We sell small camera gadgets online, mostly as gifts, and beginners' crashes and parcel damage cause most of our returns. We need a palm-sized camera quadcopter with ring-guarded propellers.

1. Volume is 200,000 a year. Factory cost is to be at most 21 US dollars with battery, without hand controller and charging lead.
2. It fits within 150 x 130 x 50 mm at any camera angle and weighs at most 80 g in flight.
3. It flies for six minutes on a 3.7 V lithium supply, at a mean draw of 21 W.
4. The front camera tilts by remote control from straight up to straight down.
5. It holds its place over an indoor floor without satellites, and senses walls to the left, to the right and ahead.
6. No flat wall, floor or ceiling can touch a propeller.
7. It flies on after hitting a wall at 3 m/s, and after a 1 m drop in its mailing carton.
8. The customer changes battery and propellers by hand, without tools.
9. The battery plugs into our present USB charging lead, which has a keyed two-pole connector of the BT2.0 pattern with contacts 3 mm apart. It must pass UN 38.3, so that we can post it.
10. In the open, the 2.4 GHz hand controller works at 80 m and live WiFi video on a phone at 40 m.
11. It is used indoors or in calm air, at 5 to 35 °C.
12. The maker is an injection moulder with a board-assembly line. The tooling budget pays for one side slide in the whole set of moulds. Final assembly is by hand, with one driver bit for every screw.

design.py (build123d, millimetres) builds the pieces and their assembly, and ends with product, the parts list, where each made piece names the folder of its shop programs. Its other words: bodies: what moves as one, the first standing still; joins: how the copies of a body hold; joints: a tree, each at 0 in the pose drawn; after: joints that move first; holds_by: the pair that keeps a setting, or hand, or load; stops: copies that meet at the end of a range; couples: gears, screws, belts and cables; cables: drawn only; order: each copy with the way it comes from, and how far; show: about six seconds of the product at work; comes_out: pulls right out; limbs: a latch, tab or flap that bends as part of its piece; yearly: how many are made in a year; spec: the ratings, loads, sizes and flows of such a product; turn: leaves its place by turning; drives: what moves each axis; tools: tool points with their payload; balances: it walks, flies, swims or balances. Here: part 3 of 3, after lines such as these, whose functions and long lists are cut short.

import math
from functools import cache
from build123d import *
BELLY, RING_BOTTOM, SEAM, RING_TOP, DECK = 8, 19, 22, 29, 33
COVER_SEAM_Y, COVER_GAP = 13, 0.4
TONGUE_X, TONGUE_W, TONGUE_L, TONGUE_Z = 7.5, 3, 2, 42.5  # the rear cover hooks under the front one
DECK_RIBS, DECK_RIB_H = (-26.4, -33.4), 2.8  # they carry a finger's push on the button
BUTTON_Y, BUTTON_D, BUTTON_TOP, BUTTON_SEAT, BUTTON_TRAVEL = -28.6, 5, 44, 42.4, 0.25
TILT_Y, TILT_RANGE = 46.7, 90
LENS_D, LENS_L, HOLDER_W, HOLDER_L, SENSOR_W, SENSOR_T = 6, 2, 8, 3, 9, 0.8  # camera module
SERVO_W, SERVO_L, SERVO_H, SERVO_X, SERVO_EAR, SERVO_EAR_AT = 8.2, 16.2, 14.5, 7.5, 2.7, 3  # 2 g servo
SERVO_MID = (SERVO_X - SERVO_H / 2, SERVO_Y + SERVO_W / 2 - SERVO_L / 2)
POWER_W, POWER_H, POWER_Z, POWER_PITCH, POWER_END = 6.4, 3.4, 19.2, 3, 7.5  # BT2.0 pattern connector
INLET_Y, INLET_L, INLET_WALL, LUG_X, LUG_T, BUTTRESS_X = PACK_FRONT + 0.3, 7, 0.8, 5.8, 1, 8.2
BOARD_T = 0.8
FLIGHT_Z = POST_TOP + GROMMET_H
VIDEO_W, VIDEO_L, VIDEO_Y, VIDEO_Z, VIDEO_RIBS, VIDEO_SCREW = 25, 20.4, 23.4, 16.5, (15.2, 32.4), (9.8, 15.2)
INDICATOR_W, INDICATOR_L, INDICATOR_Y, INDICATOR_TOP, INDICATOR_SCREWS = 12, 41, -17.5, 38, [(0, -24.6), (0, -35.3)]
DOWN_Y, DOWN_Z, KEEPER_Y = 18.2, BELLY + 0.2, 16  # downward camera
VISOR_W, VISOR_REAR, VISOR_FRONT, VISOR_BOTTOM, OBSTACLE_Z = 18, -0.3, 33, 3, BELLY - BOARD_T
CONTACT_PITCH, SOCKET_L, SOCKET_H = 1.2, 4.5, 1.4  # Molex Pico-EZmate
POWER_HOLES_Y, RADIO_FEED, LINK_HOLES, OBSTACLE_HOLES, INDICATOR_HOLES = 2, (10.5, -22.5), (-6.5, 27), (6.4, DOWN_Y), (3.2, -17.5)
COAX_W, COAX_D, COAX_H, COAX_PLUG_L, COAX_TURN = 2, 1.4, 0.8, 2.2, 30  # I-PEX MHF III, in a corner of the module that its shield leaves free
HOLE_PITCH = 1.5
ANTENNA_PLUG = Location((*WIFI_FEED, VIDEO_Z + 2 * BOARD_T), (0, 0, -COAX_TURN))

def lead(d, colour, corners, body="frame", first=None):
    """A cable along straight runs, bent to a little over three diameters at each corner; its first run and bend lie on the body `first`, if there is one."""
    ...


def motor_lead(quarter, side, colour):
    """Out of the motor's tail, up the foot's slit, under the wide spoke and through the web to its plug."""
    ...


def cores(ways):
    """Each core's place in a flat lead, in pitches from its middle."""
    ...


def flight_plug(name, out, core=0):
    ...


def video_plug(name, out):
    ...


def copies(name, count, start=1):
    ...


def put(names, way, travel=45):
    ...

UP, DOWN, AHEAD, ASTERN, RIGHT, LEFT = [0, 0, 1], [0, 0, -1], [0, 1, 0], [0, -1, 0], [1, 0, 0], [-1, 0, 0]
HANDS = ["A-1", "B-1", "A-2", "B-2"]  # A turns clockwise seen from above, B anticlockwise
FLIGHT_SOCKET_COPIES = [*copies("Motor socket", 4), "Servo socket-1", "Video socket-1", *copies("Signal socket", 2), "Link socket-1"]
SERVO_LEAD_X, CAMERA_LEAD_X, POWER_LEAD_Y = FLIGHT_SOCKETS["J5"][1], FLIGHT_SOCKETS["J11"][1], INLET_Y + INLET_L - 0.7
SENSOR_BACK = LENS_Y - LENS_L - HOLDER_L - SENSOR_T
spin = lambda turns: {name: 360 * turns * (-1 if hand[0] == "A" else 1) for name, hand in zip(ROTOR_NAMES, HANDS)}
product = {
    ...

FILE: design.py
    #   The pack's protector trips at 16 A on a shunt of its own, and its thermistor bars charging above 45 C.
    #   VSW: VBAT behind the flight board's switch Q5, 1 A.  +3V0: regulator U5 of the flight board, 0.1 A.  +3V0SW: +3V0 behind the switch Q7, for U6 and the obstacle board.
    #   +3V3: regulator U4 of the video board, 0.4 A, behind the boost converter U2, which holds 3.66 V down to an empty cell.
    # Rotor motors: VBAT and the transistors Q1 to Q4 (5 A, 20 A pulsed), each with its diode, sockets J1 to J4 (3 A), two twisted leads each, red or white on plus, which is pin 1.
    #   Each takes 1.4 A in hover (41500 rpm) and 1.9 A at full throttle (48800 rpm, 25 gf). Their pulses start a quarter period apart, so R16 and its amplifier U6
    #   show each motor's current as a step: the processor holds it to 2.8 A (the drives' peak), and cuts a blocked motor within a millisecond.
    # Tilt servo with its potentiometer: VSW and a pulse output, J5.  Video board: VSW and a serial line, J6.
    # Cameras: +3V3 and USB from the video board's hub, both at once; the front one by J6 and the flight board's J11, the downward (optical flow) one by the video board's J2.
    # Obstacle board: +3V0SW, three emitter outputs fired in turn and one input for its three receivers, J7.  Indicator board: four lamp outputs and the power button's input, J8.
    # Inertial sensor, barometer, radio and both belly lamps are on the flight board. There are no brakes or rotor encoders.
    # Stopping: the power button puts the processor in standby, and the gate resistors then hold Q1 to Q5 and Q7 off; pulling the pack cuts every rail.
    # Charging: with the pack out of the aircraft, at its plug, by the USB lead in the box, which holds the charger and its lamp.
    # The last two cables are the antennas of radio and WiFi, with one end free; the second leaves its plug on the module and follows the chin inside the right cheek, with only plastic round it.
    "cables": [
        *[motor_lead(k, side, colour) for k, hand in enumerate(HANDS) for side, colour in zip((-1, 1), ("red", "blue") if hand[0] == "A" else ("white", "black"))],
        *[lead(1.3, colour, [(x, POWER_LEAD_Y, POWER_Z + POWER_H / 2 + INLET_WALL), (x, POWER_LEAD_Y, DECK - 2.6), (x, POWER_HOLES_Y, DECK - 2.6), (x, POWER_HOLES_Y, FLIGHT_Z + BOARD_T)])
          for x, colour in ((POWER_PITCH / 2, "red"), (-POWER_PITCH / 2, "black"))],
        *[lead(0.6, colour, [*flight_plug("J5", 4.3, k), (SERVO_LEAD_X - k * 0.7, -2, DECK + 1.8), (SERVO_LEAD_X - k * 0.7, 5, DECK + 1.8), (1 - k * 0.7, 11, DECK + 1.8),
                             (1 - k * 0.7, SERVO_MID[1] - SERVO_L / 2, DECK + 1.8)]) for k, colour in zip(cores(3), ("brown", "red", "orange"))],
        lead(0.8, "black", [(-3, TILT_Y + SENSOR_BACK, DECK), (-4, TILT_Y, DECK), (-11.6, TILT_Y, DECK), (-12.1, 37, DECK + 0.7), (-12.7, 15, DECK + 0.7), (CAMERA_LEAD_X, 7, DECK + 0.7),
                            (CAMERA_LEAD_X, -2, DECK + 0.7), *flight_plug("J11", 4)[::-1]], first="head"),
        lead(0.8, "black", [(-SENSOR_W / 2, DOWN_Y, 13.6), (-8.1, DOWN_Y, 13.6), (-8.1, 9.8, 12.6), *video_plug("J2", 5.2)]),
        lead(1.2, "grey", [*flight_plug("J6", 4.4), (*LINK_HOLES, FLIGHT_Z), (*LINK_HOLES, VIDEO_Z + BOARD_T)]),
        lead(1.1, "grey", [*flight_plug("J7", 3.7), (5.2, 12, 13.5), (*OBSTACLE_HOLES, 12), (*OBSTACLE_HOLES, OBSTACLE_Z + BOARD_T)]),
        *[lead(0.6, colour, [*flight_plug("J8", 3, k), (-4.8, INDICATOR_HOLES[1] + k * CONTACT_PITCH, DECK - 2),
                             *[(INDICATOR_HOLES[0], INDICATOR_HOLES[1] + k * HOLE_PITCH, z) for z in (DECK + 2, INDICATOR_TOP - BOARD_T)]])
          for k, colour in zip(cores(6), ("red", "white", "white", "white", "white", "blue"))],
        lead(0.7, "white", [(*RADIO_FEED, FLIGHT_Z + BOARD_T), (*RADIO_FEED, DECK - DECK_RIB_H - 0.5), (RADIO_FEED[0], RADIO_FEED[1] - 25, DECK - DECK_RIB_H - 0.5)]),
        lead(0.8, "black", [*[tuple((ANTENNA_PLUG * Pos(0, COAX_PLUG_L + out, COAX_H)).position) for out in (0, 2)], (11.8, 37.3, 9.8), (11.4, 51.2, 19.9), (11.4, 51.2, SEAM + 3.3)]),
    ],
    "order": [
        {"put": ["Lower shell-1"]},
        *[put([f"Motor {hand}", f"Motor rotor {hand}"], DOWN, 20) for hand in HANDS],
        put(copies("Foot", 4), DOWN, 15),
        put([*copies("Lamp lens", 2), "Camera module-2"], UP, 20),
        put("Camera pad-1", UP, 15),
        {"group": "obstacle sensor", "steps": [{"put": ["Visor-1"]}, put("Obstacle board-1", UP, 6)]},
        put("@obstacle sensor", DOWN, 10),
        put(copies("Visor screw", 2), DOWN, 8),
        {"group": "video unit", "steps": [{"put": ["Video board-1"]}, put(["WiFi module-1", "Video socket-2"], UP, 5)]},
        put("@video unit", UP, 12),
        put(["Video plug-2", "WiFi antenna-1", "Board screw-3"], UP, 12),
        {"group": "flight unit", "steps": [{"put": ["Flight board-1"]}, put(FLIGHT_SOCKET_COPIES, UP, 5), put(copies("Grommet", 4), UP, 6)]},
        # The pack's socket is soldered to the flight board by its leads beforehand; they go in together, and it is screwed down through the board's fork
        put("Pack socket-1", UP, 15),
        put("@flight unit", UP, 10),
        put(copies("Socket screw", 2), UP, 15),
        put([*copies("Motor plug", 4), "Link plug-1", "Signal plug-1"], UP, 15),
        {"group": "camera", "steps": [{"put": ["Head bottom-1"]}, put("Camera module-1", UP, 12), put("Head top-1", UP, 12), put("Bezel-1", AHEAD, 5), put("Lens window-1", AHEAD, 3),
                                      put("Friction washer-1", LEFT, 4), put("Friction washer-2", RIGHT, 4), put("Tilt gear-1", RIGHT, 4)]},
        {"group": "servo", "steps": [{"put": ["Servo case-1", "Servo output-1"]}, put("Servo gear-1", RIGHT, 4)]},
        {"group": "idler", "steps": [{"put": ["Idler-1"]}, put("Idler pin-1", LEFT, 5)]},
        {"group": "tilt drive", "steps": [{"put": ["@camera"]}, put("@idler", RIGHT, 5), put("@servo", LEFT, 5)]},  # meshed at mid travel in a nest
        {"group": "top", "steps": [{"put": ["Upper body-1"]}, put("Barometer foam-1", DOWN, 12), put("@tilt drive", UP, 12), put("Front cover-1", UP, 15),
                                   put([*copies("Cover screw", 3), "Cover screw-5"], DOWN, 15)]},
        # The leads of servo and camera lie on top of the deck while the shells are closed; their plugs then go straight down through its window
        put("@top", UP, 12),
        put(copies("Shell screw", 10), DOWN, 30),
        put(["Servo plug-1", "Video plug-1"], UP, 20),
        {"group": "indicator", "steps": [{"put": ["Indicator board-1"]}, put(["Switch base-1", "Switch plunger-1"], UP, 4), put("Light baffle-1", UP, 4)]},
        put("@indicator", UP, 12),
        put(copies("Board screw", 2), UP, 12),
        put("Signal plug-2", UP, 20),
        {"group": "back", "steps": [{"put": ["Rear cover-1"]}, put("Icon panel-1", UP, 3), put("Power button-1", DOWN, 15)]},
        {"put": ["@back"], "turn": {"at": [0, COVER_SEAM_Y, TONGUE_Z + 2], "axis": LEFT, "angle": 12}, "path": [[0, -3, 0.6], [0, 0, 15]]},  # hooked in and swung down
        put("Cover screw-4", DOWN, 30),
        put([f"Propeller {hand}" for hand in HANDS], UP, 12),
        {"group": "cell unit", "steps": [{"put": ["Cell-1"]}, put("Cell cushion-1", DOWN, 9), put("Cell pad-1", UP, 4), put("Protection board-1", AHEAD, 4), put("Pack plug-1", AHEAD, 4)]},
        {"group": "pack", "steps": [{"put": ["Pack tray-1"]}, put("@cell unit", UP, 14), put("Pack lid-1", UP, 4)]},
        put("@pack", ASTERN, 62),
    ],
    "show": [{"move": {"button": BUTTON_TRAVEL}, "seconds": 0.3}, {"move": {"button": 0}, "light": True, "seconds": 0.3},
             {"move": {**spin(2), "camera tilt": TILT_RANGE}, "seconds": 1.5, "steady": True},
             {"move": {**spin(8), "camera tilt": -TILT_RANGE}, "seconds": 2.6, "steady": True},
             {"move": {**spin(12), "camera tilt": 0}, "seconds": 1.5, "steady": True}],
    "spec": {"size": [135, 115, 45], "grams": 70, "volts": 3.7, "watts": 21, "run_hours": 0.1},
}
